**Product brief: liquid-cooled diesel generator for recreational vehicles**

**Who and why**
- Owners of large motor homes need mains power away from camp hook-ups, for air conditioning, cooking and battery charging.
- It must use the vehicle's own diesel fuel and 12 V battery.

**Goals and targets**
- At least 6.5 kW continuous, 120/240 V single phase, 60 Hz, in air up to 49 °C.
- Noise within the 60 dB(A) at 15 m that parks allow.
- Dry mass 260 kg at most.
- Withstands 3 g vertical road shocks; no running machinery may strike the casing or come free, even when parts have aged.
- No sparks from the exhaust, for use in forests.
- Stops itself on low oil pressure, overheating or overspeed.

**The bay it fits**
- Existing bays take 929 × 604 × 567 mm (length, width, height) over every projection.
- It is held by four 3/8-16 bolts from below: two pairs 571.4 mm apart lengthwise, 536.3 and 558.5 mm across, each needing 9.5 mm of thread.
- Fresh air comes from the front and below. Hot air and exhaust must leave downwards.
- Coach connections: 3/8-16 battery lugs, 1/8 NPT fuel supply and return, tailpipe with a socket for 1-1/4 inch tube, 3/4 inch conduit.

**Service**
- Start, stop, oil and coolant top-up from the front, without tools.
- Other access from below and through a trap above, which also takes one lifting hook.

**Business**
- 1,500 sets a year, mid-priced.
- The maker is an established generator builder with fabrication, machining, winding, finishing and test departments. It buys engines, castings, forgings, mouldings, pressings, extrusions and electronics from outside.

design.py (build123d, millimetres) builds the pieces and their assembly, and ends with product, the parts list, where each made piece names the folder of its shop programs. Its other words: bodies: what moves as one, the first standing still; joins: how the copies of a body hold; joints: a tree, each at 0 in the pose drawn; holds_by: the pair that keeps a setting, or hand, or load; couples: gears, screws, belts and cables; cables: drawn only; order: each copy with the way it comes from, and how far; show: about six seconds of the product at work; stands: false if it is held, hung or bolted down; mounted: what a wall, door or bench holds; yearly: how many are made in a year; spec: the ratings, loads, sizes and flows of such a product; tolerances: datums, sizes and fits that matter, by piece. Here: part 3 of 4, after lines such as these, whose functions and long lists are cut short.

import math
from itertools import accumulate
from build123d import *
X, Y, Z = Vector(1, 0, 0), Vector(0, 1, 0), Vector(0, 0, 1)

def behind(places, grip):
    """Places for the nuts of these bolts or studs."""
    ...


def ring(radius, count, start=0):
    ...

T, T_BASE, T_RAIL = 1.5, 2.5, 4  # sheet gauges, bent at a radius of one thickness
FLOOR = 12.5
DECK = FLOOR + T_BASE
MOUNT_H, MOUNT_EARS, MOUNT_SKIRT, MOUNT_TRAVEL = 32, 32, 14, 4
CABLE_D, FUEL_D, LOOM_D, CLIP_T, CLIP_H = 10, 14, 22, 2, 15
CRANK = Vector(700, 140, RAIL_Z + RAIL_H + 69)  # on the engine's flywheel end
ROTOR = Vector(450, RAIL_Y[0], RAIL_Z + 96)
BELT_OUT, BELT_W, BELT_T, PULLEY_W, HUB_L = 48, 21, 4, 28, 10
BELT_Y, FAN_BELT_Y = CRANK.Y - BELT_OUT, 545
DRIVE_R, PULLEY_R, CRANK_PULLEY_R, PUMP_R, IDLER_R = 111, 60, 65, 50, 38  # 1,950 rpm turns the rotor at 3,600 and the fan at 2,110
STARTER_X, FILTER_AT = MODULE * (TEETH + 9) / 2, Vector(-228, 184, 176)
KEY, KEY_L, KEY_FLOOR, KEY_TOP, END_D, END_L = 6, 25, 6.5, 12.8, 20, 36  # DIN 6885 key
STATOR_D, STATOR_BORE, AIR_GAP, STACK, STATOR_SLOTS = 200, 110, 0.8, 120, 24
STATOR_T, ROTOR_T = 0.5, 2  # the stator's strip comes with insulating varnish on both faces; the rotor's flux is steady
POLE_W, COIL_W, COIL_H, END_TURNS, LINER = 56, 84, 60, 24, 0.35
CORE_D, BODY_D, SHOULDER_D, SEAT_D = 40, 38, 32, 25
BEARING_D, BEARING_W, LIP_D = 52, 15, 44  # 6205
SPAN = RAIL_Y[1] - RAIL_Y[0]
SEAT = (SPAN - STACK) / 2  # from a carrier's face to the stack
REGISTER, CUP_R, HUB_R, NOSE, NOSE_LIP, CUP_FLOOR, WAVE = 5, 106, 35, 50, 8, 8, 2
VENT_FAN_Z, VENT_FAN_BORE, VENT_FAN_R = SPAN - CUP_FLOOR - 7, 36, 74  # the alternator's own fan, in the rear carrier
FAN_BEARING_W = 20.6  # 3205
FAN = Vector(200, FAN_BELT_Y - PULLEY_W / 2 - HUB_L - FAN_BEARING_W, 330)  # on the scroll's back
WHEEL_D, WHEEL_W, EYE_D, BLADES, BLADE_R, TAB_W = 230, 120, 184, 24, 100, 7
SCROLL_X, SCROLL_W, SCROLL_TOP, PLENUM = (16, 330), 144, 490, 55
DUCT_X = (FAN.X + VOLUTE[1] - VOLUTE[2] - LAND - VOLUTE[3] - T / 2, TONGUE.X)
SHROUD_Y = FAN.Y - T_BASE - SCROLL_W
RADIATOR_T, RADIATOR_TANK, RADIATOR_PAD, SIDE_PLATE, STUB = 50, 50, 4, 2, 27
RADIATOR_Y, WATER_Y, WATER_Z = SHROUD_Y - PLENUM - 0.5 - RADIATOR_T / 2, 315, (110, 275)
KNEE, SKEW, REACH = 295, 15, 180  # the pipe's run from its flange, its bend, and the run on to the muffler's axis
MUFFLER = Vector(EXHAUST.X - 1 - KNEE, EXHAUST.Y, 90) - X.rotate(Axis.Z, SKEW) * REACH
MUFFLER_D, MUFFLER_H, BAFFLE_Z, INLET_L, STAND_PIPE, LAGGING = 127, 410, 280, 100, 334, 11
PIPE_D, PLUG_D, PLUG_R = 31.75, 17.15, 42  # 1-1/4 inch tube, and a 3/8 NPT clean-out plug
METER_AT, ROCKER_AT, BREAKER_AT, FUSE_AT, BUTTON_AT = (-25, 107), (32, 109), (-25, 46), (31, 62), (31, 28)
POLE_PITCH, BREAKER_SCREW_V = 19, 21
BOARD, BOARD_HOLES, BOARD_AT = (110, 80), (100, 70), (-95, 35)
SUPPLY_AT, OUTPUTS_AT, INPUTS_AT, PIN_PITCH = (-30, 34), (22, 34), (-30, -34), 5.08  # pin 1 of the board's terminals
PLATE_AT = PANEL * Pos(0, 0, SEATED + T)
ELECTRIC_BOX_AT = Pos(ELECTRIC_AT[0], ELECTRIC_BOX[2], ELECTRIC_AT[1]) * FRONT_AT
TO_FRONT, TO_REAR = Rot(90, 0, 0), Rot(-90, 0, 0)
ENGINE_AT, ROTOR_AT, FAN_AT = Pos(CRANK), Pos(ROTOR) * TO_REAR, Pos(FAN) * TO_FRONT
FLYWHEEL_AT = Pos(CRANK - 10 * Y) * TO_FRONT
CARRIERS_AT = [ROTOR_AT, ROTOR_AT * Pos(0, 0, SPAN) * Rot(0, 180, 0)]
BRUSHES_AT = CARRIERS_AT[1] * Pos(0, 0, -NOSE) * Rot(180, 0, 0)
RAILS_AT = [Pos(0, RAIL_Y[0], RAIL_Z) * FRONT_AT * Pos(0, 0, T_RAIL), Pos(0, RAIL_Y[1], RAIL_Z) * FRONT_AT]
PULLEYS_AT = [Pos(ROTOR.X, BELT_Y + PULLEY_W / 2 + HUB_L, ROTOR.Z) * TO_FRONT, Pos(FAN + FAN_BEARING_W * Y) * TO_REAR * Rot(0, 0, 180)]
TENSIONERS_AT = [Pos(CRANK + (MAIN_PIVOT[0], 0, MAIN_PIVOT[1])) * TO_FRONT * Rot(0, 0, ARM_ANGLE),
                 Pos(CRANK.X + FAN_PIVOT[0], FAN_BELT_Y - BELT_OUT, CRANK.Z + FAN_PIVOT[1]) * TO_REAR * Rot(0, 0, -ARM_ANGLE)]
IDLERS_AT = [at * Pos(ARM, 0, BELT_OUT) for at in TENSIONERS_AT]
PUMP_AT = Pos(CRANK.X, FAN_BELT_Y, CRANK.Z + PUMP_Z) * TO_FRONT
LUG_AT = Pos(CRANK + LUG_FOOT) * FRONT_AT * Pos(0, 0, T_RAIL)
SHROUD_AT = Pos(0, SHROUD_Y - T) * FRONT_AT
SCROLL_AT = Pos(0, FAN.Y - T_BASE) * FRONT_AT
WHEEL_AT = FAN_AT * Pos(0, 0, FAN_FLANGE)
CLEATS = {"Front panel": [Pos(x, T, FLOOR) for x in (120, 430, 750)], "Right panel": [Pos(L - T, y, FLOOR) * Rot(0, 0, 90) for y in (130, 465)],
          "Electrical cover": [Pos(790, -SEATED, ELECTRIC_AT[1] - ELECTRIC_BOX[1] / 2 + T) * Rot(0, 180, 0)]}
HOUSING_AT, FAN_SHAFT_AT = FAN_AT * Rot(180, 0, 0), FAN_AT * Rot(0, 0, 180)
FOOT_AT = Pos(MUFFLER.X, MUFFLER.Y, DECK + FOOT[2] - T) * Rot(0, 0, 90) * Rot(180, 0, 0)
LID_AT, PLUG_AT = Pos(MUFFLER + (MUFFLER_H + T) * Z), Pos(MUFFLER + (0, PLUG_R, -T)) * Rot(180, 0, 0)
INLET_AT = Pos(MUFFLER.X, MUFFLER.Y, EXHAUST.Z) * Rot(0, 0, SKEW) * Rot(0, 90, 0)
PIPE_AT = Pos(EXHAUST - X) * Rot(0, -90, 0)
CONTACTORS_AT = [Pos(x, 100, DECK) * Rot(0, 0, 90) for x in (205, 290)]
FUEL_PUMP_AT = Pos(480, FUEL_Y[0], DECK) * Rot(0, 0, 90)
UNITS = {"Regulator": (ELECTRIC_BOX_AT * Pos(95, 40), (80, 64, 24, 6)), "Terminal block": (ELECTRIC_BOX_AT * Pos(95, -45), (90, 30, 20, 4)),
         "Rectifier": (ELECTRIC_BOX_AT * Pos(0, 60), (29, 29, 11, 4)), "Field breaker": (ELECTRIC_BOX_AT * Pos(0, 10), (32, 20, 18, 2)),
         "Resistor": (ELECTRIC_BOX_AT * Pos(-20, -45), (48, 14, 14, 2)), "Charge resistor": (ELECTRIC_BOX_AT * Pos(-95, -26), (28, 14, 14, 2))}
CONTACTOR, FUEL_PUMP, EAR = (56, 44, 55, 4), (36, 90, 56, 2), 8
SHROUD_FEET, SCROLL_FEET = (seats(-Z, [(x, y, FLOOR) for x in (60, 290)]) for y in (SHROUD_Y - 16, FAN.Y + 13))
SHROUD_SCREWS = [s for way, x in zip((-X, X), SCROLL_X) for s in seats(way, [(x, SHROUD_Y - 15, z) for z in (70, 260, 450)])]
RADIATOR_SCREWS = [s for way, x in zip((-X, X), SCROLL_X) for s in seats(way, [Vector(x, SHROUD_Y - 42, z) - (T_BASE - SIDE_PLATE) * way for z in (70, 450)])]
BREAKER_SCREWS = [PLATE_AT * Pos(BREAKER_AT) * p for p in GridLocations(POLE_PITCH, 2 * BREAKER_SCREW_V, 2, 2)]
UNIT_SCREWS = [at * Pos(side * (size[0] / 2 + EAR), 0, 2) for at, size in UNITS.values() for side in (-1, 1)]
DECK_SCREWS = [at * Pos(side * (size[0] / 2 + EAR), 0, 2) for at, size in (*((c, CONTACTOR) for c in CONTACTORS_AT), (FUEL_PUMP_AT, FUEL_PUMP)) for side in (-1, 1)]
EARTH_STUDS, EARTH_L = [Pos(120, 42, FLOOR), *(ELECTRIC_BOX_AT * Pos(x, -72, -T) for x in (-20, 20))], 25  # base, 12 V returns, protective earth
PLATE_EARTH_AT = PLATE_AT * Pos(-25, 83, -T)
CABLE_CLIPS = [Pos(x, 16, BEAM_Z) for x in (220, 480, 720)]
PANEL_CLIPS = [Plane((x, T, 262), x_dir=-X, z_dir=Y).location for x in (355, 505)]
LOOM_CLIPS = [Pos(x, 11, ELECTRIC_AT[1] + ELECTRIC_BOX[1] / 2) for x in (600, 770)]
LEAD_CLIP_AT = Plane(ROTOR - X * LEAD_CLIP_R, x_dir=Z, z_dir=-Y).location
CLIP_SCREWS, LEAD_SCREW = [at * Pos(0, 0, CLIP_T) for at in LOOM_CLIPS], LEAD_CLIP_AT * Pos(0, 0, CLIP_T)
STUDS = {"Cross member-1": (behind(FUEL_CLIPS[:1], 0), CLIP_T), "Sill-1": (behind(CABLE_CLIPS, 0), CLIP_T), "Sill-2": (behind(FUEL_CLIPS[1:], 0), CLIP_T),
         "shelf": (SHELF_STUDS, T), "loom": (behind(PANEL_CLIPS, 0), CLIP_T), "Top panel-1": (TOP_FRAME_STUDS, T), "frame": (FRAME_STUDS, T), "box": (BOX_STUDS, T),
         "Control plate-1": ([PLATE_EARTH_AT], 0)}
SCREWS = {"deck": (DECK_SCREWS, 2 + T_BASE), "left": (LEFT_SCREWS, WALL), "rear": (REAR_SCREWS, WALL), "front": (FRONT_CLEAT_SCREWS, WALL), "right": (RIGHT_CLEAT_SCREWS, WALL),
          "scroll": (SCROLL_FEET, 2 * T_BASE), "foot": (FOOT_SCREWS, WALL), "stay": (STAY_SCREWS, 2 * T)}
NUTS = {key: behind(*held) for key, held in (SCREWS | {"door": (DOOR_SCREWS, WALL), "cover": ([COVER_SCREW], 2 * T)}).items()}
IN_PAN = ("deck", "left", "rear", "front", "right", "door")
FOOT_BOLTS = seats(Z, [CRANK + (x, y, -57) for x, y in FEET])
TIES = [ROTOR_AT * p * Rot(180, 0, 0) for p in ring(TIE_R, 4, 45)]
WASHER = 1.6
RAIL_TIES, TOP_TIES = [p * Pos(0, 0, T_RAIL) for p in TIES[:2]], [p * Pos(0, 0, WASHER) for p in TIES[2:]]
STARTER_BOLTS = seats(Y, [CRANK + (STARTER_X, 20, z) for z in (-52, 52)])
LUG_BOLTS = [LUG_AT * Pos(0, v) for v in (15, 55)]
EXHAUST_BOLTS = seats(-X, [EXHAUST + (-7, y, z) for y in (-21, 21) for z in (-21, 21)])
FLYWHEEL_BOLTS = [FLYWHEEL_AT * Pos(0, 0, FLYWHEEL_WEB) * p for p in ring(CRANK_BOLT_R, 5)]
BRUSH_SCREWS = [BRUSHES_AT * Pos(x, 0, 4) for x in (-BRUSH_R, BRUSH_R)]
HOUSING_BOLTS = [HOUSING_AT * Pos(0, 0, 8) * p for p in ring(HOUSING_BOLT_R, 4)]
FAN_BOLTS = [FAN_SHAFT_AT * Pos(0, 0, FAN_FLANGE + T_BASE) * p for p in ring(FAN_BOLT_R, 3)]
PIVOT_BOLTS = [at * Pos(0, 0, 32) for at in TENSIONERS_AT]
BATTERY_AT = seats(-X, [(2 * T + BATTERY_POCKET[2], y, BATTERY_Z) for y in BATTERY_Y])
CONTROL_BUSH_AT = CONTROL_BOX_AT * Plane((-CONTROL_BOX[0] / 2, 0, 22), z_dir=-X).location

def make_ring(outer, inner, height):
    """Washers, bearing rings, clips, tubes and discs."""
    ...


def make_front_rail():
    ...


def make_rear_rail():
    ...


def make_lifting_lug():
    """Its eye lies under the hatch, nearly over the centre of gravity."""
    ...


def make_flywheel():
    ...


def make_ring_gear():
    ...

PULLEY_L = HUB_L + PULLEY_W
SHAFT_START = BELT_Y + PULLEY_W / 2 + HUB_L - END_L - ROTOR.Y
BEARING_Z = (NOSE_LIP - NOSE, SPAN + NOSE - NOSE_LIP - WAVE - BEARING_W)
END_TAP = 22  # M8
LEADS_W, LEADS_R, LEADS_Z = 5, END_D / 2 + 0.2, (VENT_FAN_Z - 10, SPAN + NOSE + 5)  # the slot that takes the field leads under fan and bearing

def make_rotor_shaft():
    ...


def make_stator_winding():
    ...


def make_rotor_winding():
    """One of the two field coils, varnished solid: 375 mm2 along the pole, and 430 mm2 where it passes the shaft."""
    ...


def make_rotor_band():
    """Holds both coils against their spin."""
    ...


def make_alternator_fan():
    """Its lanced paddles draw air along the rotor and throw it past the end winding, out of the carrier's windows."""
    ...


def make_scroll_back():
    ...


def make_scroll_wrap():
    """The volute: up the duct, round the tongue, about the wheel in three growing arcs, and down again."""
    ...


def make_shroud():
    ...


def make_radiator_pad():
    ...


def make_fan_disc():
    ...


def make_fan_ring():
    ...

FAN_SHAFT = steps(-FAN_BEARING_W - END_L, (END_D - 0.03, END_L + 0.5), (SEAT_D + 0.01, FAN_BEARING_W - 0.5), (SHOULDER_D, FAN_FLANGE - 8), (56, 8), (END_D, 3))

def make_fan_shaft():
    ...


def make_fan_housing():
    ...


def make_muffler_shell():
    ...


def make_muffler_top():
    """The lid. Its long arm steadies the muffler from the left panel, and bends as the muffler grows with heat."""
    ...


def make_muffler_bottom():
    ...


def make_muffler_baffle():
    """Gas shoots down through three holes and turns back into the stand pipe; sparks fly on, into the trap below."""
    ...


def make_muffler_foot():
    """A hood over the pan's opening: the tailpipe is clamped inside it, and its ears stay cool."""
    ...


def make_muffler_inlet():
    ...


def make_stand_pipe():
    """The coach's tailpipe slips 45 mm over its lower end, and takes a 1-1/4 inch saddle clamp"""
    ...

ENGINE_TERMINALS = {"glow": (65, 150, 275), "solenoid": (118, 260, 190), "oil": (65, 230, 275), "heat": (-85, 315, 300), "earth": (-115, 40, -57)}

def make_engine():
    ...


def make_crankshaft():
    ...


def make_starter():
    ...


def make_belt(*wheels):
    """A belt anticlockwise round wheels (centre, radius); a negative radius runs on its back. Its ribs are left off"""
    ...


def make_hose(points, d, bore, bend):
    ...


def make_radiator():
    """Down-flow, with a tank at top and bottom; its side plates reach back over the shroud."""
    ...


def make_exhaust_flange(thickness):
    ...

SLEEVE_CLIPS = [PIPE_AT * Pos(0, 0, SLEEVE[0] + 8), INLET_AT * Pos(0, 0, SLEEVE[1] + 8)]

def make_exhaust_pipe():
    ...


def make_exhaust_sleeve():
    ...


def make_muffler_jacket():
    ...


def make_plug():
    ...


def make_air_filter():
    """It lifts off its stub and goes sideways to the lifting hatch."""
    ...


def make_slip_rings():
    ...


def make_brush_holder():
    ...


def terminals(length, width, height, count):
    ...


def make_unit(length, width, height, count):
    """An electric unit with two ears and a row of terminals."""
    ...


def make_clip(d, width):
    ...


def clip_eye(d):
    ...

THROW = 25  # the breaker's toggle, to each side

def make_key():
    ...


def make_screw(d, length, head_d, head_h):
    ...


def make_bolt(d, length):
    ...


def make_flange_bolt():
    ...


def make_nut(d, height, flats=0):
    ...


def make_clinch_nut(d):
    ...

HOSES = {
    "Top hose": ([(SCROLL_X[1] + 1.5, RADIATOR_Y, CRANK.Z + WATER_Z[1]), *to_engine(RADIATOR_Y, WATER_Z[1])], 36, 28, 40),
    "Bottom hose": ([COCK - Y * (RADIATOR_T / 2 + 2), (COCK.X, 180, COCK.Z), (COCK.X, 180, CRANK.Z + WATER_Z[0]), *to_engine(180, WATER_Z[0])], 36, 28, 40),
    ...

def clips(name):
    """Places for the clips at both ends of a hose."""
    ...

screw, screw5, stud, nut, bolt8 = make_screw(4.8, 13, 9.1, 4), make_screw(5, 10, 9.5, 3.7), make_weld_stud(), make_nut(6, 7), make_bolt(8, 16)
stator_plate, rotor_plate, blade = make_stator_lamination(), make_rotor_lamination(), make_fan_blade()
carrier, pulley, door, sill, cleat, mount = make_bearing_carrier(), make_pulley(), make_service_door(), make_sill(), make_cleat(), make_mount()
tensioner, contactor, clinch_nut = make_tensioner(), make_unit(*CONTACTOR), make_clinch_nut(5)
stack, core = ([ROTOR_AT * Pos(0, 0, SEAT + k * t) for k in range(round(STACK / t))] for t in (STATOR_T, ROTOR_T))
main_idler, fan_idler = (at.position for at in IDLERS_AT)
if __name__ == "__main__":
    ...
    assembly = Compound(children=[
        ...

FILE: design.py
        UNITS["Terminal block"][0] * make_unit(*UNITS["Terminal block"][1]),  # Terminal block-1
        UNITS["Rectifier"][0] * make_unit(*UNITS["Rectifier"][1]),  # Rectifier-1
        UNITS["Field breaker"][0] * make_unit(*UNITS["Field breaker"][1]),  # Field breaker-1
        UNITS["Resistor"][0] * make_unit(*UNITS["Resistor"][1]),  # Resistor-1
        UNITS["Charge resistor"][0] * make_unit(*UNITS["Charge resistor"][1]),  # Charge resistor-1
        *[at * screw for at in UNIT_SCREWS + CLIP_SCREWS],  # Unit screw

        RAILS_AT[0] * make_front_rail(),  # Front rail-1

        RAILS_AT[1] * make_rear_rail(),  # Rear rail-1
        ENGINE_AT * make_engine(),  # Engine-1
        ENGINE_AT * make_crankshaft(),  # Crankshaft-1
        PUMP_AT * Pos(0, 0, -PULLEY_W / 2) * make_ring(2 * PUMP_R, 16.1, PULLEY_W),  # Pump pulley-1
        *[at * make_bolt(10, 30) for at in FOOT_BOLTS],  # Foot bolt
        *[at * make_nut(10, 11) for at in behind(FOOT_BOLTS, 12 + T_RAIL)],  # Foot nut
        FLYWHEEL_AT * make_flywheel(),  # Flywheel-1
        FLYWHEEL_AT * make_ring_gear(),  # Ring gear-1
        *[at * make_bolt(10, 25) for at in FLYWHEEL_BOLTS],  # Flywheel bolt, thread lock
        Pos(CRANK + (STARTER_X, 10, 0)) * TO_REAR * make_starter(),  # Starter-1
        LUG_AT * make_lifting_lug(),  # Lifting lug-1
        *[at * make_bolt(10, 20) for at in STARTER_BOLTS + LUG_BOLTS],  # Engine bolt, thread lock
        Pos(CRANK + FILTER_AT) * make_air_filter(),  # Air filter-1
        Pos(CRANK + FILTER_AT + 8 * Z) * make_clip(52, 12),  # Filter clip-1
        *[at * tensioner for at in TENSIONERS_AT],  # Tensioner
        *[at * Pos(0, 0, -PULLEY_W / 2) * make_ring(2 * IDLER_R, 17.1, PULLEY_W) for at in IDLERS_AT],  # Idler
        *[at * make_bolt(10, 45) for at in PIVOT_BOLTS],  # Tensioner bolt, thread lock
        Pos(0, BELT_Y) * TO_FRONT * make_belt((CRANK, DRIVE_R), (main_idler, -IDLER_R), (ROTOR, PULLEY_R)),  # Drive belt-1

        Pos(0, FAN_BELT_Y) * TO_FRONT * make_belt((CRANK, CRANK_PULLEY_R), (PUMP_AT.position, PUMP_R), (fan_idler, -IDLER_R), (FAN, PULLEY_R)),  # Fan belt-1
        *[at * pulley for at in PULLEYS_AT],  # Pulley
        *[at * Pos(0, 0, END_L / 2) * make_key() for at in PULLEYS_AT],  # Key
        *[at * Pos(0, 0, PULLEY_L) * make_ring(32, 8.4, 3) for at in PULLEYS_AT],  # End washer
        *[at * Pos(0, 0, PULLEY_L + 3) * make_bolt(8, 20) for at in PULLEYS_AT],  # End bolt, thread lock
        *[at * carrier for at in CARRIERS_AT],  # Bearing carrier
        *[at * stator_plate for at in stack],  # Stator lamination
        stack[0] * make_stator_winding(),  # Stator winding-1
        *[at * make_bolt(8, 270) for at in TOP_TIES + RAIL_TIES],  # Stator bolt
        *[at * make_nut(8, 9.2) for at in behind(TOP_TIES, SPAN + 2 * WASHER) + behind(RAIL_TIES, SPAN + 2 * T_RAIL)],  # Stator nut
        *[at * make_ring(16, 8.4, WASHER) for at in TIES[2:] + behind(TIES[2:], SPAN)],  # Stator washer
        ROTOR_AT * make_rotor_shaft(),  # Rotor shaft-1
        *[at * rotor_plate for at in core],  # Rotor lamination
        *[core[0] * at * make_rotor_winding() for at in ring(0, 2)],  # Rotor winding
        *[core[0] * Pos(0, 0, z + 1) * make_rotor_band() for z in (-END_TURNS, STACK)],  # Rotor band
        ROTOR_AT * Pos(0, 0, VENT_FAN_Z + T_BASE) * Rot(180, 0, 0) * make_alternator_fan(),  # Alternator fan-1
        *[ROTOR_AT * Pos(0, 0, z) * make_ring(33.6, SEAT_D, BEARING_W) for z in BEARING_Z],  # Bearing inner ring
        *[ROTOR_AT * Pos(0, 0, z) * make_ring(BEARING_D, 34.1, BEARING_W) for z in BEARING_Z],  # Bearing outer ring
        ROTOR_AT * Pos(0, 0, BEARING_Z[1] + BEARING_W) * make_ring(51.5, 44, WAVE),  # Wave spring-1
        ROTOR_AT * Pos(0, 0, SPAN + NOSE + 5) * make_slip_rings(),  # Slip rings-1
        BRUSHES_AT * make_brush_holder(),  # Brush holder-1
        *[at * make_screw(4, 10, 8, 3.1) for at in BRUSH_SCREWS],  # Brush screw, thread lock
        SCROLL_AT * make_scroll_back(),  # Scroll back-1
        Pos(DUCT_X[1], SHROUD_Y + SCROLL_W / 2, DECK) * make_scroll_wrap(),  # Scroll wrap-1
        SHROUD_AT * make_shroud(),  # Shroud-1
        Pos(0, RADIATOR_Y) * make_radiator(),  # Radiator-1
        Pos(0, RADIATOR_Y, DECK + RADIATOR_PAD) * make_radiator_pad(),  # Radiator pad-1
        *[at * screw for at in SHROUD_SCREWS + RADIATOR_SCREWS + SHROUD_FEET],  # Shroud screw
        HOUSING_AT * make_fan_housing(),  # Fan housing-1
        *[at * make_bolt(6, 16) for at in HOUSING_BOLTS],  # Housing bolt, thread lock
        *[at * make_clinch_nut(6) for at in behind(HOUSING_BOLTS, 8 + T_BASE)],  # Housing nut
        FAN_AT * Pos(0, 0, -FAN_BEARING_W) * make_ring(33.6, SEAT_D, FAN_BEARING_W),  # Fan bearing inner ring-1
        FAN_AT * Pos(0, 0, -FAN_BEARING_W) * make_ring(BEARING_D, 34.1, FAN_BEARING_W),  # Fan bearing outer ring-1
        FAN_SHAFT_AT * make_fan_shaft(),  # Fan shaft-1
        WHEEL_AT * Rot(0, 0, 180) * make_fan_disc(),  # Fan disc-1
        WHEEL_AT * Pos(0, 0, T_BASE + WHEEL_W) * make_fan_ring(),  # Fan ring-1
        *[WHEEL_AT * at * Pos(0, -T / 2, T_BASE) * TO_FRONT * blade for at in ring(BLADE_R, BLADES)],  # Fan blade
        *[at * make_bolt(6, 12) for at in FAN_BOLTS],  # Fan bolt, thread lock
        Pos(MUFFLER) * Rot(0, 0, SKEW) * make_muffler_shell(),  # Muffler shell-1
        LID_AT * make_muffler_top(),  # Muffler top-1
        Pos(MUFFLER - T * Z) * make_muffler_bottom(),  # Muffler bottom-1
        Pos(MUFFLER + BAFFLE_Z * Z) * Rot(0, 0, SKEW) * make_muffler_baffle(),  # Muffler baffle-1
        FOOT_AT * make_muffler_foot(),  # Muffler foot-1
        Pos(MUFFLER.X, MUFFLER.Y, 1) * make_stand_pipe(),  # Stand pipe-1
        INLET_AT * Pos(0, 0, 20) * make_muffler_inlet(),  # Muffler inlet-1
        PLUG_AT * make_ring(23, PLUG_D, 14),  # Clean-out boss-1
        PLUG_AT * Pos(0, 0, 14) * make_plug(),  # Clean-out plug-1
        Pos(MUFFLER) * make_muffler_jacket(),  # Muffler jacket-1
        PIPE_AT * Pos(0, 0, -1) * make_exhaust_flange(1),  # Exhaust gasket-1
        PIPE_AT * make_exhaust_pipe(),  # Exhaust pipe-1
        INLET_AT * Pos(0, 0, 94) * make_clip(35, 14),  # Exhaust clamp-1
        PIPE_AT * make_exhaust_sleeve(),  # Exhaust sleeve-1
        *[at * make_clip(62, 12) for at in SLEEVE_CLIPS],  # Sleeve clip
        *[at * make_flange_bolt() for at in EXHAUST_BOLTS],  # Exhaust bolt, serrated locking flange
        make_hose(*HOSES["Top hose"]),  # Top hose-1
        make_hose(*HOSES["Bottom hose"]),  # Bottom hose-1
        *[at * make_clip(36, 12) for hose in ("Top", "Bottom") for at in clips(f"{hose} hose")],  # Radiator clip
        make_hose(*HOSES["Oil fill hose"]),  # Oil fill hose-1
        *[at * make_clip(31, 12) for at in clips("Oil fill hose")],  # Oil clip
        make_hose(*HOSES["Dipstick hose"]),  # Dipstick hose-1
        *[at * make_clip(19, 9) for at in clips("Dipstick hose")],  # Dipstick clip
        make_hose(*HOSES["Overflow hose"]),  # Overflow hose-1
        *[at * make_clip(13, 8) for at in clips("Overflow hose")],  # Overflow clip
        make_hose(*HOSES["Fuel inlet hose"]),  # Fuel inlet hose-1
        make_hose(*HOSES["Fuel feed hose"]),  # Fuel feed hose-1
        make_hose(*HOSES["Fuel return hose"]),  # Fuel return hose-1
        *[at * make_clip(FUEL_D, 8) for hose in ("inlet", "feed", "return") for at in clips(f"Fuel {hose} hose")],  # Fuel clip
    ])


# ---- The product
def copies(name, last, first=1):
    return [f"{name}-{k}" for k in range(first, last + 1)]


def numbered(name, groups):
    """The names of the copies in each group of places."""
    ends = [0, *accumulate(map(len, groups.values()))]
    return {key: copies(name, last, first + 1) for key, first, last in zip(groups, ends, ends[1:])}


def put(way, travel, *names):
    return {"put": [n if n[-1].isdigit() or n[0] == "@" else f"{n}-1" for n in names], "from": list(way), "travel": travel}


def along(path, *names):
    return {"put": list(names), "path": [list(move) for move in path]}


def laid(how, *names):
    return {"put": list(names), "in_place": how}


def group(name, first, *rest):
    return {"group": name, "steps": [first if isinstance(first, dict) else {"put": [first]}, *rest]}


def bought(name, finish="zinc steel", **more):
    return {"bought": name, "finish": finish, **more}


def thread(male, d, pitch, a, b):
    return {"male": male, "d": d, "pitch": pitch, "from": list(a), "to": list(b)}


def tapped(at, bolts, d, pitch, first, last):
    """The threads for these bolts in the piece at at, from first to last under their heads."""
    return [thread(False, d, pitch, *((at.inverse() * p * Pos(0, 0, -z)).position for z in (first, last))) for p in bolts]


def hinge(name, at, axis, **more):
    return {"name": name, "type": "hinge", "on": "frame", "moves": name, "at": list(at), "axis": list(axis), **more}


SHELL, BLACK, RUBBER, PLASTIC = "#e4e2da paint", "black paint", "black rubber", "black plastic"
MADE = {
    ("mild steel S235", BLACK): ["Base pan", "Sill", "Cross member", "Front bracket", "Rear bracket", "Front rail", "Rear rail", "Lifting lug", "Scroll back"],
    ("steel DC01", SHELL): ["Front panel", "Rear panel", "Left panel", "Right panel", "Top panel", "Lifting cover", "Fill cover", "Electrical cover",
                            "Control frame", "Control plate", "Tank shelf", "Electrical box", "Cleat"],
    ("mild steel S235", SHELL): ["Oil neck", "Dipstick neck"],
    ("steel DC01", BLACK): ["Service door", "Battery pocket", "Control box", "Scroll wrap", "Shroud"],
    ("steel DC01", "zinc steel"): ["Fan disc", "Fan ring", "Fan blade", "Alternator fan"],
    ("electrical steel M400-50A", "grey paint"): ["Stator lamination"], ("steel DC01", "blackened steel"): ["Rotor lamination"],
    ("foam", "#303030 plastic"): ["Front pad", "Rear pad", "Right pad", "Top pad", "Lifting gasket", "Fill gasket", "Electrical gasket", "Control gasket"],
    ("stainless steel 430", "stainless steel"): ["Muffler shell", "Muffler top", "Muffler bottom", "Muffler baffle", "Muffler foot", "Muffler inlet", "Stand pipe"],
    ("steel C45", "blackened steel"): ["Rotor shaft", "Fan shaft", "Ring gear", "Pulley"],
    ("cast iron", "cast iron"): ["Flywheel"], ("aluminium A356", "aluminium"): ["Bearing carrier"], ("aluminium 6061-T6", "aluminium"): ["Fan housing"],
    ("TPU", PLASTIC): ["Oil cap", "Coolant cap"], ("rubber NBR", RUBBER): ["Dipstick handle"], ("rubber EPDM", RUBBER): ["Radiator pad"],
    ("HDPE", "#eeeee6 plastic"): ["Overflow tank"], ("FR4", "green plastic"): ["Control board"],
}
pieces = {name: {"folder": name.lower().replace(" ", "_"), "material": material, "finish": finish} for (material, finish), names in MADE.items() for name in names}
for name, z in (("Rotor shaft", SHAFT_START), ("Fan shaft", FAN_SHAFT[0][1])):
    pieces[name]["threads"] = [thread(False, 8, 1.25, Z * z, Z * (z + END_TAP))]

DIESEL = "three-cylinder diesel engine, 954 cc, 13 hp at 1950 rpm, with water pump, governor, glow plugs, 12 V fuel solenoid, oil and heat switches"
BELT_TENSIONER, FAN_BEARING = "spring belt tensioner with 76 mm flat idler", "sealed double-row ball bearing 3205, clearance C3"
ROCKER, BREAKER, BUTTON = "rocker switch (on)-off-(on) 12 V 10 A", "two-pole circuit breaker 240 V 35 A", "push button switch 12 V 10 A, spring return"
BULKHEAD_THREAD = [thread(True, 16, 1.5, Z * 0, Z * -13)]
pieces |= {f"{name} screw": {"bought": "TAPPING 4.8x13"} for name in ("Left", "Rear", "Plate", "Unit", "Shroud")}
pieces |= {name: {"bought": standard} for name, standard in {
    "Mount bolt, thread lock": "ISO4017 M8x16", "End bolt, thread lock": "ISO4017 M8x20", "Foot bolt": "ISO4017 M10x30",
    "Flywheel bolt, thread lock": "ISO4017 M10x25", "Engine bolt, thread lock": "ISO4017 M10x20", "Tensioner bolt, thread lock": "ISO4017 M10x45", "Housing bolt, thread lock": "ISO4017 M6x16", "Fan bolt, thread lock": "ISO4017 M6x12",
    "Lock nut": "ISO7040 M6", "Stator nut": "ISO7040 M8", "Foot nut": "ISO7040 M10", "Bulkhead nut": "ISO4035 M16x1.5", "Panel nut": "ISO4035 M12x1",
    "Clip screw, thread lock": "ISO7045 M5x10", "Cover screw, thread lock": "ISO4762 M5x10", "Base screw, thread lock": "ISO7045 M5x10", "Breaker screw": "ISO7045 M3x6", "Board screw, thread lock": "ISO7045 M3x6", "Brush screw, thread lock": "ISO7045 M4x10", "Standoff": "STANDOFF M3x8",
    "Clinch nut": "CLINCH M5", "Housing nut": "CLINCH M6", "Earth stud": "STUD M6x25", "Stator washer": "ISO7089 M8",
    "Bearing inner ring": "BEARING 6205", "Bearing outer ring": "BEARING 6205"}.items()}
pieces |= {f"{name} clip": bought(f"worm-drive hose clip {d} mm", "stainless steel", flexible=True) for name, d in (("Radiator", 36), ("Oil", 31), ("Dipstick", 19), ("Overflow", 13), ("Fuel", 14), ("Filter", 52), ("Sleeve", 62))}
HOSE_KINDS = {"Top hose": "moulded EPDM coolant", "Bottom hose": "moulded EPDM coolant", "Overflow hose": "EPDM coolant", "Oil fill hose": "moulded NBR oil"}
pieces |= {name: bought(f"{HOSE_KINDS.get(name, 'NBR fuel and oil')} hose, {bore} mm bore", RUBBER, flexible=True,
                        material="rubber EPDM" if "EPDM" in HOSE_KINDS.get(name, "") else "rubber NBR") for name, (_, _, bore, _) in HOSES.items()}
pieces |= {
    "Engine": bought(DIESEL, "#4a5560 paint", material="cast iron", grams=82000,
                     threads=tapped(ENGINE_AT, STARTER_BOLTS, 10, 1.5, 10, 20) + tapped(ENGINE_AT, LUG_BOLTS, 10, 1.5, 4, 22)
                     + tapped(ENGINE_AT, PIVOT_BOLTS, 10, 1.5, 32, 47) + tapped(ENGINE_AT, EXHAUST_BOLTS, 8, 1.25, 7, 19)),
    "Crankshaft": bought(DIESEL, "steel", grams=11000, threads=tapped(ENGINE_AT, FLYWHEEL_BOLTS, 10, 1.5, 15, 29)),
    "Pump pulley": bought(DIESEL, BLACK, grams=400),
    "Starter": bought("starter motor 12 V 1.2 kW", BLACK, grams=3500),
    "Air filter": bought("canister air filter with 44 mm rubber neck", PLASTIC, grams=300),
    "Tensioner": bought(BELT_TENSIONER, "aluminium", grams=450), "Idler": bought(BELT_TENSIONER, PLASTIC, grams=250),
    "Drive belt": bought("ribbed belt 6PK", RUBBER, material="rubber CR"), "Fan belt": bought("ribbed belt 6PK, long", RUBBER, material="rubber CR"),
    "Stator bolt": bought("hexagon through bolt M8x270, class 8.8", material="bolt steel 23MnB4", threads=[thread(True, 8, 1.25, Z * -235, Z * -270)]),
    "Key": bought("parallel key DIN 6885 A 6x6x25", "steel"), "End washer": bought("fender washer 8.4 x 32 x 3"),
    "Stator winding": bought("enamelled copper wire, class H, wound in slot liners: 2 x 120 V, excitation and charging", "copper", material="copper", grams=6500),
    "Rotor winding": bought("enamelled copper wire, class H, wound on pole liners", "copper", material="copper", grams=1050),
    "Rotor band": bought("resin-glass banding tape, class H", "#c8a050 plastic", material="glass", grams=15),
    "Wave spring": bought("wave spring washer for a 52 mm bearing", "blackened steel", material="spring steel", grams=6),
    "Slip rings": bought("moulded pair of slip rings, 20 mm bore", "copper", grams=70),
    "Brush holder": bought("brush holder with two sprung carbon brushes", PLASTIC, grams=40),
    "Fan bearing inner ring": bought(FAN_BEARING, "steel"), "Fan bearing outer ring": bought(FAN_BEARING, "steel"),
    "Radiator": bought("down-flow aluminium radiator 309 x 471 x 50 with mounting flanges and drain cock", "aluminium", material="aluminium 3003-H14", grams=3200),
    "Exhaust pipe": bought("flexible stainless exhaust pipe 32 mm with flange", "stainless steel", material="stainless steel 304", grams=800),
    "Exhaust gasket": bought("four-bolt exhaust gasket 32 mm, steel-faced graphite", "stainless steel", material="stainless steel 304"),
    "Exhaust bolt, serrated locking flange": bought("serrated flange bolt DIN 6921 M8x16", material="bolt steel 23MnB4", threads=[thread(True, 8, 1.25, Z * -1, Z * -16)]),
    "Weld nut": bought("hexagon weld nut DIN 929 M8", BLACK, material="mild steel S235", threads=[thread(False, 8, 1.25, Z * 0, Z * 6.5)]),
    **{name: bought(f"rubber-lined stand-off P-clip {d} mm", grams=10) for name, d in (("Cable clip", CABLE_D), ("Hose support", FUEL_D), ("Loom clip", LOOM_D), ("Panel clip", LOOM_D))},

    "Exhaust sleeve": bought("glass-fibre lagging tape 50 x 3, 650 C, wound in layers", "#d8d4c8 plastic", material="glass-fibre fabric", grams=150),
    "Muffler jacket": bought("glass-fibre insulating jacket with foil face and lacing wire, 650 C", "aluminium", material="glass-fibre fabric", grams=400),
    "Clean-out boss": bought("weld half coupling 3/8 NPT", "stainless steel", material="stainless steel 304", threads=[thread(False, PLUG_D, 25.4 / 18, Z * 0, Z * 14)]),
    "Clean-out plug": bought("square-head pipe plug 3/8 NPT", "stainless steel", material="stainless steel 304", threads=[thread(True, PLUG_D, 25.4 / 18, Z * 0, Z * -10)]),
    "Door screw": bought("knurled thumb screw M5x10 with nylon locking patch", material="mild steel S235", threads=[thread(True, 5, 0.8, Z * 0, Z * -10)]),
    "Cover pin": bought("weld stud with 8 mm keyhole head", material="mild steel S235"),
    "Charge resistor": bought("wire-wound resistor 1 ohm 25 W", "aluminium", grams=15),
    "Exhaust clamp": bought("exhaust band clamp 35 mm", "stainless steel", flexible=True),
    "Vibration mount": bought(f"captive bell-type rubber vibration mount M8, 60 kg, 180 N/mm upright, 100 N/mm sideways, stops at {MOUNT_TRAVEL} mm", RUBBER, grams=220,
                              threads=[thread(False, 8, 1.25, Z * MOUNT_H, Z * (MOUNT_H - 15))]),
    "Mounting boss": bought("round weld nut 3/8-16", BLACK, material="mild steel S235", threads=[thread(False, 9.525, 25.4 / 16, Z * 0, Z * FLOOR)]),
    "Weld stud": bought("weld stud M6x16", material="mild steel S235", threads=[thread(True, 6, 1, Z * -1, Z * -16)]),
    "Ball stud": bought("weld stud with 5.4 mm ball end", material="mild steel S235"),
    "Cover grommet": bought("grommet for a 9 mm hole", RUBBER, material="rubber NBR"), "Wire grommet": bought("grommet for a 28 mm hole", RUBBER, material="rubber NBR"),
    "Battery stud": bought("insulated feed-through battery terminal 3/8-16, 12 V 250 A", "brass", threads=BULKHEAD_THREAD),
    "Fuel fitting": bought("bulkhead fitting 1/8 NPT to 8 mm barb", "brass", material="brass C360", threads=[thread(False, 10.29, 25.4 / 27, Z * 10, Z * 2), *BULKHEAD_THREAD]),
    "Tank barb": bought("push-in tank barb 8 mm with seal", PLASTIC, material="PP"),
    "Dipstick blade": bought("flexible dipstick cable 3 mm with crimped ferrule", "steel", material="spring steel", flexible=True),
    "Contactor": bought("contactor 12 V 200 A", grams=350), "Fuel pump": bought("electric diesel lift pump 12 V 24 W", grams=450),
    "Regulator": bought("potted voltage regulator 120 V 4 A", PLASTIC, grams=220), "Terminal block": bought("four-way terminal block 300 V 65 A", PLASTIC, grams=110),
    "Rectifier": bought("bridge rectifier 100 V 25 A", PLASTIC, grams=25), "Field breaker": bought("self-resetting circuit breaker 5 A", grams=25),
    "Resistor": bought("wire-wound resistor 20 ohm 12 W", "aluminium", grams=25), "Hour meter": bought("snap-in hour meter 12 V", "#9a9a9a plastic", grams=50),
    "Start switch": bought(ROCKER, PLASTIC, grams=15), "Start rocker": bought(ROCKER, "#d8d8d8 plastic", grams=3),

    "Main breaker": bought(BREAKER, PLASTIC, grams=130, threads=tapped(PLATE_AT * Pos(BREAKER_AT), BREAKER_SCREWS, 3, 0.5, T, 8)), "Breaker toggle": bought(BREAKER, PLASTIC, grams=3),
    "Fuse holder": bought("panel fuse holder with fuse SFE 14 A", PLASTIC, grams=15, threads=[thread(True, 12, 1, Z * 0, Z * -12)]),
    "Preheat switch": bought(BUTTON, grams=20, threads=[thread(True, 12, 1, Z * -T, Z * 7)]), "Preheat button": bought(BUTTON, RUBBER, grams=1),
}

STATOR, CORE, VANES = copies("Stator lamination", round(STACK / STATOR_T)), copies("Rotor lamination", round(STACK / ROTOR_T)), copies("Fan blade", BLADES)
studs_of, nuts_of = (numbered(name, {key: places for key, (places, _) in STUDS.items()}) for name in ("Weld stud", "Lock nut"))
screws_of, clinched = numbered("Base screw, thread lock", {key: places for key, (places, _) in SCREWS.items()}), numbered("Clinch nut", NUTS)
cleats_of, earth_nuts = numbered("Cleat", CLEATS), [f"Lock nut-{k + sum(map(len, nuts_of.values()))}" for k in (1, 2, 3)]
STUD_HOSTS = {"shelf": "Front panel", "loom": "Front panel", "frame": "Control frame", "box": "Control frame"}
NUT_HOSTS = dict.fromkeys(IN_PAN, "Base pan") | {"scroll": "Scroll back", "foot": "Muffler foot", "stay": "Muffler top", "cover": cleats_of["Electrical cover"][0]}
NORMAL, INLET_WAY = (Z - Y).normalized(), X.rotate(Axis.Z, SKEW)
HOSE_ENDS = {  # hose: its clips, and what its two ends are pushed on
    "Top hose-1": (copies("Radiator clip", 2), "Radiator-1", "Engine-1"), "Bottom hose-1": (copies("Radiator clip", 4, 3), "Radiator-1", "Engine-1"),
    "Oil fill hose-1": (copies("Oil clip", 2), "Oil neck-1", "Engine-1"), "Dipstick hose-1": (copies("Dipstick clip", 2), "Dipstick neck-1", "Engine-1"),
    "Overflow hose-1": (copies("Overflow clip", 2), "Tank barb-1", "Engine-1"), "Fuel inlet hose-1": (copies("Fuel clip", 2), "Fuel fitting-1", "Fuel pump-1"),
    "Fuel feed hose-1": (copies("Fuel clip", 4, 3), "Fuel pump-1", "Engine-1"), "Fuel return hose-1": (copies("Fuel clip", 6, 5), "Fuel fitting-2", "Engine-1")}


def joined(how, host, *names):
    return [[n if n[-1].isdigit() else f"{n}-1", host if host[-1].isdigit() else f"{host}-1", how] for n in names]


def hoses(*names):
    return [step for n in names for step in (laid("threaded", n), laid("opened", *HOSE_ENDS[n][0]))]


def pins(at, size):
    return [(at * Pos(p)).position for p in terminals(*size)]


def board_pins(first, count, way):
    return [(ELECTRIC_BOX_AT * Pos(*BOARD_AT, 8.1 - T) * Pos(first) * Pos(way * k * PIN_PITCH, 0)).position for k in range(count)]


def panel_pins(at, depth, *offsets):
    return [(PLATE_AT * Pos(*at, -depth) * Pos(p)).position for p in offsets]


def wire(d, colour, *points, body="frame"):
    """A wire rises clear of the board's parts where it ends on one of its terminals."""
    first, *middle, last = (Vector(p) for p in points)
    rise = [[p - 26 * Y] if p in supply + outputs + inputs else [] for p in (first, last)]
    points = [first, *rise[0], *middle, *rise[1], last]
    ways = [(b - a).normalized() for a, b in zip(points[:1] + points, points[1:] + points[-1:])]
    return {"d": d, "finish": f"{colour} plastic", "through": [[body, list(p), list(way)] for p, way in zip(points, ways)]}


# Wiring. A remote start switch in the coach is wired to the same three terminals as the rocker.
# Base, engine, stator, electrical box and control plate each have a wire to earth, which is also the battery's return.
regulator, outlet, rectifier, field_breaker, boost, resistor = (pins(*unit) for unit in UNITS.values())
glow_contactor, start_contactor = (pins(at, CONTACTOR) for at in CONTACTORS_AT)  # in, out, coil, coil
lift_pump, engine = pins(FUEL_PUMP_AT, FUEL_PUMP), {name: CRANK + at + 10 * Z for name, at in ENGINE_TERMINALS.items()}
plus, minus = ((at * Pos(0, 0, -28)).position for at in BATTERY_AT)
supply, outputs, inputs = board_pins(SUPPLY_AT, 2, -1), board_pins(OUTPUTS_AT, 3, -1), board_pins(INPUTS_AT, 5, 1)
rocker, meter = panel_pins(ROCKER_AT, 33, (-10, 0), (0, 0), (10, 0)), panel_pins(METER_AT, 43, (-8, 0), (8, 0))
fuse, button = panel_pins(FUSE_AT, 42, (0, 0), (5, 0, 12)), panel_pins(BUTTON_AT, 38, (-4, 0), (4, 0))
poles = panel_pins(BREAKER_AT, 50, *((x * POLE_PITCH / 2, y) for x in (-1, 1) for y in (15, -15)))
brushes = [(BRUSHES_AT * Pos(0, 40, z)).position for z in (12, 26)]
base_earth, box_earth, ac_earth = ((at * Pos(0, 0, EARTH_L)).position for at in EARTH_STUDS)
plate_earth, stator_earth, stator = (PLATE_EARTH_AT * Pos(0, 0, -16)).position, (TOP_TIES[0] * Pos(0, 0, 5.2)).position, ROTOR + (-77, SEAT - 22, -5)
held, looms = ([[(at * Pos(clip_eye(d))).position + x * X for x in (-20, 0, 20)] for at in places] for places, d in ((CABLE_CLIPS, CABLE_D), (LOOM_CLIPS + PANEL_CLIPS, LOOM_D)))
lead_clip = [(LEAD_CLIP_AT * Pos(clip_eye(LOOM_D))).position + z * Z for z in (-20, 0, 20)]
FIELD_LEAD = [(26, SEAT + STACK + END_TURNS), (20.5, SEAT + STACK + 30), (20.5, LEADS_Z[0] - 6), (19, LEADS_Z[0] + 1), *((LEADS_R + 1.1, z) for z in (LEADS_Z[0] + 6, BEARING_Z[1], LEADS_Z[1]))]
TO_BOX, TO_PANEL = [(687, 29, z) for z in (295, 270, 245)], [*looms[1], (825, 24, 320), (829, 20, 360), *((CONTROL_BUSH_AT * Pos(0, 0, z)).position for z in (10, -12))]
WALL_RUN, ENGINE_RUN = [*looms[2], *looms[3], *looms[0]], [*looms[1], (830, 45, 300), (860, 90, 330), (894, 170, 360), (892, 300, 460)]
FLOOR_RUN, PAST_PULLEY = [(312, 45, 115), (312, 28, 250), *WALL_RUN], [(335, 130, 240), (322, 50, 275), *WALL_RUN]
STATOR_RUN = [stator, stator - 28 * X, (334, 205, 148), (338, 182, 138), *lead_clip, *PAST_PULLEY]  # out through the middle of a window
FIELD_RUN = [(385, 495, 240), (345, 450, 240), (345, 175, 240), *PAST_PULLEY]
BOX_TO_PANEL, PAST_BREAKER = TO_BOX[::-1] + TO_PANEL, panel_pins((8, 83), 46, (0, 0))
CABLES = [
    # Starting and preheat
    wire(10, "red", plus, (62, 32, 48), (120, 22, 54), *held[0], (270, 40, 80), start_contactor[0]), wire(6, "red", start_contactor[0], (250, 79, 95), glow_contactor[0]),
    wire(10, "red", start_contactor[1], (335, 70, 82), (420, 34, 58), *held[1], *held[2], (820, 32, 54), (880, 45, 56), (897, 90, 80), (897, 290, 120), (892, 308, 175), CRANK + (STARTER_X + 4, 167, 0)),
    wire(10, "black", minus, (47, 69, 44), (50, 47, 36), (90, 42, 36), base_earth),
    wire(10, "black", base_earth, (155, 50, 36), (172, 75, 34), (173, 135, 32), (200, 152, 32), (290, 152, 32), (324, 135, 45), (345, 100, 54), (420, 104, 48), (520, 115, 45), (560, 200, 55),
         (574, 220, 115), (578, 202, 162), engine["earth"]),
    wire(5, "red", glow_contactor[1], (250, 93, 100), *FLOOR_RUN, *ENGINE_RUN, engine["glow"]),
    *[wire(2, "black", c[3], c[3] + (-15, -5, 15), (185, 60, 85), base_earth) for c in (glow_contactor, start_contactor)],
    # Controls
    wire(3, "red", start_contactor[0], *FLOOR_RUN, *TO_PANEL, fuse[0]), wire(2, "red", fuse[1], button[0]), wire(3, "red", supply[0], *BOX_TO_PANEL, fuse[1]),
    wire(2, "blue", glow_contactor[2], (250, 107, 100), *FLOOR_RUN, *TO_PANEL, button[1]), wire(2, "blue", start_contactor[2], *FLOOR_RUN, *TO_BOX, outputs[0]),
    wire(3, "black", supply[1], box_earth - 12 * Y, box_earth), wire(2, "black", box_earth, *BOX_TO_PANEL, rocker[1]), wire(2, "black", rocker[1], meter[1]),
    *[wire(2, "blue", a, *BOX_TO_PANEL, *PAST_BREAKER, b) for a, b in ((inputs[0], rocker[0]), (inputs[1], rocker[2]), (outputs[1], meter[0]))],
    *[wire(2, "blue", a, *TO_BOX[::-1], *ENGINE_RUN, *b) for a, b in ((outputs[1], [engine["solenoid"]]), (inputs[2], [engine["oil"]]), (inputs[3], [(790, 480, 520), (660, 480, 535), engine["heat"]]))],
    wire(2, "blue", lift_pump[0], (440, 500, 110), (400, 500, 150), *FIELD_RUN, *TO_BOX, outputs[1]), wire(2, "black", lift_pump[1], (480, 545, 75), DECK_SCREWS[5].position + 4 * Z),
    # Output: the two 120 V windings in series, their lines through the breaker, their neutrals to earth
    *[wire(5, "black", *STATOR_RUN, *TO_PANEL, p) for p in poles[::2]], *[wire(5, "black", a, *BOX_TO_PANEL, b) for a, b in zip(outlet, poles[1::2])],
    *[wire(5, "white", *STATOR_RUN, *TO_BOX, p) for p in outlet[2:]], wire(5, "white", outlet[2], outlet[3]), wire(5, "green", outlet[3], ac_earth),
    wire(5, "green", ac_earth, ac_earth - 14 * Y, *TO_BOX[::-1], *FLOOR_RUN[::-1], (175, 42, 80), base_earth), wire(5, "green", ac_earth, ac_earth - 14 * Y, *BOX_TO_PANEL, *PAST_BREAKER, plate_earth),
    wire(5, "green", stator_earth, stator_earth - 20 * Y, *PAST_PULLEY, *TO_BOX, ac_earth - 14 * Y, ac_earth),
    # Excitation, sensing and field; the battery flashes the field while the engine cranks
    *[wire(2, "yellow", *STATOR_RUN, *TO_BOX, p) for p in (field_breaker[0], regulator[0], regulator[2], regulator[3], rectifier[0], rectifier[1])],
    wire(2, "yellow", field_breaker[1], regulator[1]), *[wire(2, "red", a, a + 25 * Z, *FIELD_RUN, *TO_BOX, b) for a, b in zip(brushes, regulator[4:])],
    *[wire(1.5, "red", *((ROTOR_AT * Pos(r, side, z)).position for r, z in FIELD_LEAD), body="rotor") for side in (-1, 1)],
    wire(2, "red", outputs[2], boost[0]), wire(2, "red", boost[1], regulator[4] - 10 * Y, regulator[4]), wire(2, "black", regulator[5], regulator[5] - 10 * Y, box_earth - 18 * Y, box_earth),
    # Battery charging, and the frequency signal
    wire(2, "red", rectifier[2], rectifier[2] - 20 * Y, resistor[0] - 12 * Y, resistor[0]), wire(2, "red", resistor[1], resistor[1] - 12 * Y, supply[0]),
    wire(2, "black", rectifier[3], box_earth), wire(2, "yellow", rectifier[0], inputs[4]),
]

product = {
    "name": "Liquid-cooled diesel generator for a recreational vehicle, 7.5 kW",
    "yearly": 1500,
    "pieces": pieces,
    "bodies": {
        "frame": [],
        "crank": ["Crankshaft-1", "Flywheel-1", "Ring gear-1", *copies("Flywheel bolt, thread lock", 5)],
        "rotor": ["Rotor shaft-1", *CORE, *copies("Rotor winding", 2), *copies("Rotor band", 2), "Alternator fan-1", *copies("Bearing inner ring", 2), "Slip rings-1", "Pulley-1", "Key-1", "End washer-1", "End bolt, thread lock-1"],
        "fan": ["Fan shaft-1", "Fan disc-1", "Fan ring-1", *VANES, *copies("Fan bolt, thread lock", 3), "Fan bearing inner ring-1", "Pulley-2", "Key-2", "End washer-2", "End bolt, thread lock-2"],
        "pump": ["Pump pulley-1"], "drive idler": ["Idler-1"], "fan idler": ["Idler-2"],
        "rocker": ["Start rocker-1"], "breaker": ["Breaker toggle-1"], "preheat": ["Preheat button-1"]},
    "joins": [
        *joined("weld", "Base pan", *copies("Sill", 2), "Cross member", "Front bracket", "Rear bracket", "Battery pocket", *copies("Mounting boss", 4)),
        *joined("weld", "Sill-1", "Cross member", "Front bracket"), *joined("weld", "Sill-2", "Cross member", "Rear bracket"),
        *joined("weld", "Cross member", *copies("Weld nut", 4)), *joined("weld", "Front bracket", *copies("Weld nut", 6, 5)), *joined("weld", "Rear bracket", *copies("Weld nut", 8, 7)),
        *[j for key, names in clinched.items() for j in joined("press", NUT_HOSTS[key], *names)], *joined("press", "Scroll back", *copies("Housing nut", 4)),
        *joined("press", "Base pan", "Earth stud"), *joined("press", "Electrical box", *copies("Earth stud", 3, 2)),
        *[j for key, names in (studs_of | cleats_of).items() for j in joined("weld", STUD_HOSTS.get(key, key), *names)], *joined("weld", "Electrical cover", *copies("Cover pin", 4)),
        *joined("weld", "Lifting cover", *copies("Ball stud", 4)), *joined("weld", "Fill cover", *copies("Ball stud", 6, 5)), *joined("weld", "Top panel", *copies("Ball stud", 9, 7)),
        *joined("weld", "Front panel", "Electrical box"),  # spot welds
        *joined("weld", "Control frame", "Oil neck", "Dipstick neck"), *joined("weld", "Scroll back", "Scroll wrap"),
        *joined("weld", "Fan disc", *VANES), *joined("weld", "Fan ring", *VANES),  # the tabs are fused by TIG
        *joined("weld", "Stand pipe", "Muffler bottom", "Muffler foot"), *joined("weld", "Muffler bottom", "Clean-out boss"),
        *joined("weld", "Muffler shell", "Muffler bottom", "Muffler baffle", "Muffler top", "Muffler inlet"),
        *joined("tie", "Muffler shell", "Muffler jacket"), *joined("clamp", "Exhaust sleeve", *copies("Sleeve clip", 2)),
        *[j for side in ("Front", "Rear", "Right", "Top") for j in joined("glue", f"{side} panel", f"{side} pad")],
        *[j for name in ("Lifting", "Fill", "Electrical") for j in joined("glue", f"{name} cover", f"{name} gasket")], *joined("glue", "Control plate", "Control gasket"), *joined("glue", "Base pan", "Radiator pad"),
        *joined("snap", "Top panel", *copies("Cover grommet", 6)), *joined("snap", "Front panel", *copies("Cover grommet", 9, 7)),
        *[[f"Ball stud-{k}", f"Cover grommet-{k}", "snap"] for k in range(1, 10)],
        *joined("snap", "Electrical box", *copies("Wire grommet", 2)), *joined("snap", "Control box", "Wire grommet-3"),
        *joined("snap", "Control plate", "Hour meter", "Start switch"), *joined("snap", "Oil neck", "Oil cap"), *joined("snap", "Overflow tank", "Coolant cap"),
        *joined("press", "Dipstick handle", "Dipstick neck"), *joined("overmould", "Dipstick blade", "Dipstick handle"), *joined("snap", "Overflow tank", "Tank barb"),
        *joined("press", "Electrical box", *copies("Standoff", 4)), *joined("press", "Flywheel", "Ring gear"),  # the ring is shrunk on hot
        *joined("press", "Rotor shaft", *CORE, "Alternator fan", *copies("Bearing inner ring", 2), "Slip rings"),
        *joined("press", "Fan shaft", "Fan bearing inner ring"), *joined("press", "Fan housing", "Fan bearing outer ring"),
        # Each stack is built up to its length, whatever the count of plates; its winding goes round the whole stack and is varnished with it
        *joined("tie", "Rotor lamination", *copies("Rotor winding", 2)), *joined("tie", "Stator lamination", "Stator winding"),
        *[j for coil in copies("Rotor winding", 2) for j in joined("tie", coil, *copies("Rotor band", 2))],
        # Filter, exhaust pipe and hoses are pushed on by hand, and their clips squeeze them onto the stubs
        *joined("clamp", "Air filter", "Filter clip"), *joined("press", "Air filter", "Engine"), *joined("clamp", "Exhaust pipe", "Exhaust clamp"),
        *[j for hose, (rings, *ends) in HOSE_ENDS.items() for j in joined("clamp", hose, *rings) + joined("press", hose, *ends)]],
    "joints": [
        hinge("crank", CRANK, -Y), hinge("rotor", ROTOR, -Y), hinge("fan", FAN, -Y), hinge("pump", PUMP_AT.position, -Y),
        hinge("drive idler", IDLERS_AT[0].position, -Y), hinge("fan idler", IDLERS_AT[1].position, -Y),
        # The breaker latches; rocker and button are sprung back inside their own units
        hinge("rocker", (PLATE_AT * Pos(*ROCKER_AT, -3)).position, (Y + Z).normalized(), range=[-10, 10], holds_by=["Start rocker-1", "Start switch-1"]),
        hinge("breaker", (PLATE_AT * Pos(*BREAKER_AT, -5)).position, X, range=[0, 2 * THROW], holds_by=["Breaker toggle-1", "Main breaker-1"]),
        {"name": "preheat", "type": "slide", "on": "frame", "moves": "preheat", "at": list((PLATE_AT * Pos(BUTTON_AT)).position), "axis": list(-NORMAL), "range": [0, 3],
         "holds_by": ["Preheat button-1", "Preheat switch-1"]}],
    "couples": [
        {"follows": "rotor", "drive": "crank", "between": ["Pulley-1", "Flywheel-1"], "belt": "Drive belt-1"},
        {"follows": "drive idler", "drive": "crank", "between": ["Idler-1", "Flywheel-1"], "belt": "Drive belt-1", "crossed": True},
        {"follows": "fan", "drive": "crank", "between": ["Pulley-2", "Crankshaft-1"], "belt": "Fan belt-1"},
        {"follows": "pump", "drive": "crank", "between": ["Pump pulley-1", "Crankshaft-1"], "belt": "Fan belt-1"},
        {"follows": "fan idler", "drive": "crank", "between": ["Idler-2", "Crankshaft-1"], "belt": "Fan belt-1", "crossed": True}],
    "order": [
        group("cross member", "Cross member-1", put(-Z, 30, *copies("Weld nut", 4)), put(Z, 20, *studs_of["Cross member-1"])),
        *[group(f"{side} bracket", f"{side} bracket-1", put(-Z, 30, *copies("Weld nut", k + 1, k))) for side, k in (("Front", 5), ("Rear", 7))],

        *[group(f"sill {k}", f"Sill-{k}", put(Z, 20, *studs_of[f"Sill-{k}"])) for k in (1, 2)],
        {"put": ["Base pan-1"]}, put(Z, 70, *clinched["door"], *clinched["front"], *clinched["right"]), put(-Z, 30, *clinched["deck"], "Earth stud"),
        along([X * 10, Z * 40], *clinched["left"]), along([-Y * 10, Z * 40], *clinched["rear"]), put(-Z, 20, *copies("Mounting boss", 4)), along([X * 10, Z * 70], "Battery pocket-1"),
        put(Z, 70, "@sill 1"), along([-Y * 10, Z * 70], "@sill 2"), put(Z, 70, "@cross member"), put(Z, 70, "@Front bracket"), put(Z, 70, "@Rear bracket"), put(Z, 70, earth_nuts[0]),
        put(Z, 70, *copies("Cable clip", 3), *copies("Hose support", 5)), put(Z, 70, *nuts_of["Cross member-1"], *nuts_of["Sill-1"], *nuts_of["Sill-2"]),
        put(Z, 70, *copies("Vibration mount", 4), "Radiator pad"), put(Z, 60, *copies("Mount bolt, thread lock", 8)),
        put(Z, 80, *copies("Contactor", 2), "Fuel pump"), put(Z, 80, *screws_of["deck"]),
        group("rotor", "Rotor shaft-1", *[put(-Y, 300, n) for n in CORE[::-1]], *[laid("wound", n) for n in copies("Rotor winding", 2) + copies("Rotor band", 2)], put(Y, 120, "Alternator fan"),
              put(-Y, 100, "Bearing inner ring-1", "Bearing outer ring-1"), put(Y, 80, "Bearing inner ring-2", "Bearing outer ring-2")),
        group("stator", STATOR[0], *[put(Y, 10, n) for n in STATOR[1:]], laid("wound", "Stator winding-1")),
        group("alternator", "Bearing carrier-1", put(Y, 60, "@stator"), put(Y, 340, "@rotor"), put(Y, 60, "Wave spring"), put(Y, 180, "Bearing carrier-2"),
              put(-Y, 100, *copies("Stator washer", 2)), put(Y, 100, *copies("Stator washer", 4, 3)),
              put(-Y, 380, *copies("Stator bolt", 2)), put(Y, 100, *copies("Stator nut", 2)), put(Y, 50, "Slip rings"), put(Y, 50, "Brush holder"), put(Y, 50, *copies("Brush screw, thread lock", 2)),
              put(-Y, 30, "Loom clip-3"), put(-Y, 30, "Clip screw, thread lock"), put(X, 120, "Key-1"), put(-Y, 50, "Pulley-1"), put(-Y, 10, "End washer-1"), put(-Y, 30, "End bolt, thread lock-1")),
        group("engine", {"put": ["Engine-1", "Crankshaft-1", "Pump pulley-1"]}),
        group("flywheel", "Flywheel-1", put(Y, 20, "Ring gear")),
        group("power unit", "@alternator", put(-Z, 80, "Front rail", "Rear rail"), put(-Y, 390, *copies("Stator bolt", 4, 3)), put(Y, 100, *copies("Stator nut", 4, 3)),
              put(Z, 260, "@engine"), along([Z * 32, -X * 40], "Foot bolt-1", "Foot bolt-3"), along([Z * 32, X * 90], "Foot bolt-2", "Foot bolt-4"),
              along([-Z * 16, -Y * 60], *copies("Foot nut", 2)), along([-Z * 16, Y * 120], *copies("Foot nut", 4, 3)),
              put(-Y, 70, "@flywheel"), put(-Y, 60, *copies("Flywheel bolt, thread lock", 5)), along([Y * 20, X * 100], "Starter-1"), along([Y * 25, X * 60], *copies("Engine bolt, thread lock", 2)),
              put(Z, 100, "Lifting lug"), along([-Y * 25, Z * 90], *copies("Engine bolt, thread lock", 4, 3)), put(Z, 180, "Air filter"), laid("opened", "Filter clip-1"),
              put(-Y, 80, "Tensioner-1", "Idler-1"), put(Y, 80, "Tensioner-2", "Idler-2"), put(-Y, 90, "Tensioner bolt, thread lock-1"), put(Y, 90, "Tensioner bolt, thread lock-2"), laid("wound", "Drive belt-1")),

        put(Z, 120, "@power unit"), put(Z, 480, *copies("Mount bolt, thread lock", 10, 9)), along([Z * 22, X * 120], *copies("Mount bolt, thread lock", 12, 11)),
        group("fan wheel", "Fan disc-1", put(-Y, 10, *VANES), put(-Y, 10, "Fan ring")),
        group("fan bearing", "Fan housing-1", put(-Y, 30, "Fan bearing inner ring", "Fan bearing outer ring")),
        group("cooling", "Scroll back-1", along([Z * 5, Y * 30], *clinched["scroll"]), put(-Y, 180, *copies("Housing nut", 4)),
              put(-Y, 180, "Scroll wrap"), put(Y, 40, "@fan bearing"), put(Y, 40, *copies("Housing bolt, thread lock", 4)), put(-Y, 240, "Fan shaft"),
              put(-X, 220, "Key-2"), put(Y, 50, "Pulley-2"), put(Y, 10, "End washer-2"), put(Y, 30, "End bolt, thread lock-2"), put(-Y, 180, "@fan wheel"), put(-Y, 180, *copies("Fan bolt, thread lock", 3)),
              put(-Y, 40, "Shroud"), put(-Y, 40, "Radiator"), put(-X, 30, *copies("Shroud screw", 3), *copies("Shroud screw", 8, 7)),
              put(X, 50, *copies("Shroud screw", 6, 4), *copies("Shroud screw", 10, 9))),
        put(Z, 560, "@cooling"), put(-Z, 40, *copies("Shroud screw", 12, 11), *screws_of["scroll"]), laid("wound", "Fan belt-1"),
        put(-X, 50, *copies("Battery stud", 2), *copies("Fuel fitting", 2)), along([X * 40, Z * 560], *copies("Bulkhead nut", 4)),
        *hoses("Top hose-1", "Bottom hose-1", "Fuel inlet hose-1", "Fuel feed hose-1", "Fuel return hose-1"),
        group("muffler bottom", "Muffler bottom-1", put(-Z, 20, "Clean-out boss")), group("muffler foot", "Muffler foot-1", put(Z, 40, *clinched["foot"])),
        group("muffler top", "Muffler top-1", along([X * 5, -Z * 20], *clinched["stay"])), group("muffler shell", "Muffler shell-1", put(Z, 140, "Muffler baffle")),
        group("muffler", "Stand pipe-1", put(-Z, 100, "@muffler bottom"), put(-Z, 60, "@muffler foot"), put(Z, 260, "@muffler shell"), put(INLET_WAY, 60, "Muffler inlet"),
              put(Z, 40, "@muffler top"), put(-Z, 100, "Clean-out plug"), laid("tied", "Muffler jacket-1"), put(INLET_WAY, 50, "Exhaust pipe"), laid("opened", "Exhaust clamp-1")),
        along([Z * 10, Y * 24, Z * 550], "@muffler"), put(-Z, 40, *screws_of["foot"]), put(Z, 150, "Exhaust gasket"),
        along([-X * 20, -Y * 20, Z * 200], *copies("Exhaust bolt, serrated locking flange", 2)), along([-X * 20, Y * 15, Z * 200], *copies("Exhaust bolt, serrated locking flange", 4, 3)),
        laid("wound", "Exhaust sleeve-1"), laid("opened", *copies("Sleeve clip", 2)), put(-X, 30, "Left panel"), put(-X, 30, *screws_of["left"], *screws_of["stay"]),
        group("control frame", "Control frame-1", put(Y, 20, *studs_of["frame"]), put(-NORMAL, 20, *studs_of["box"]), put(NORMAL, 50, "Oil neck", "Dipstick neck")),
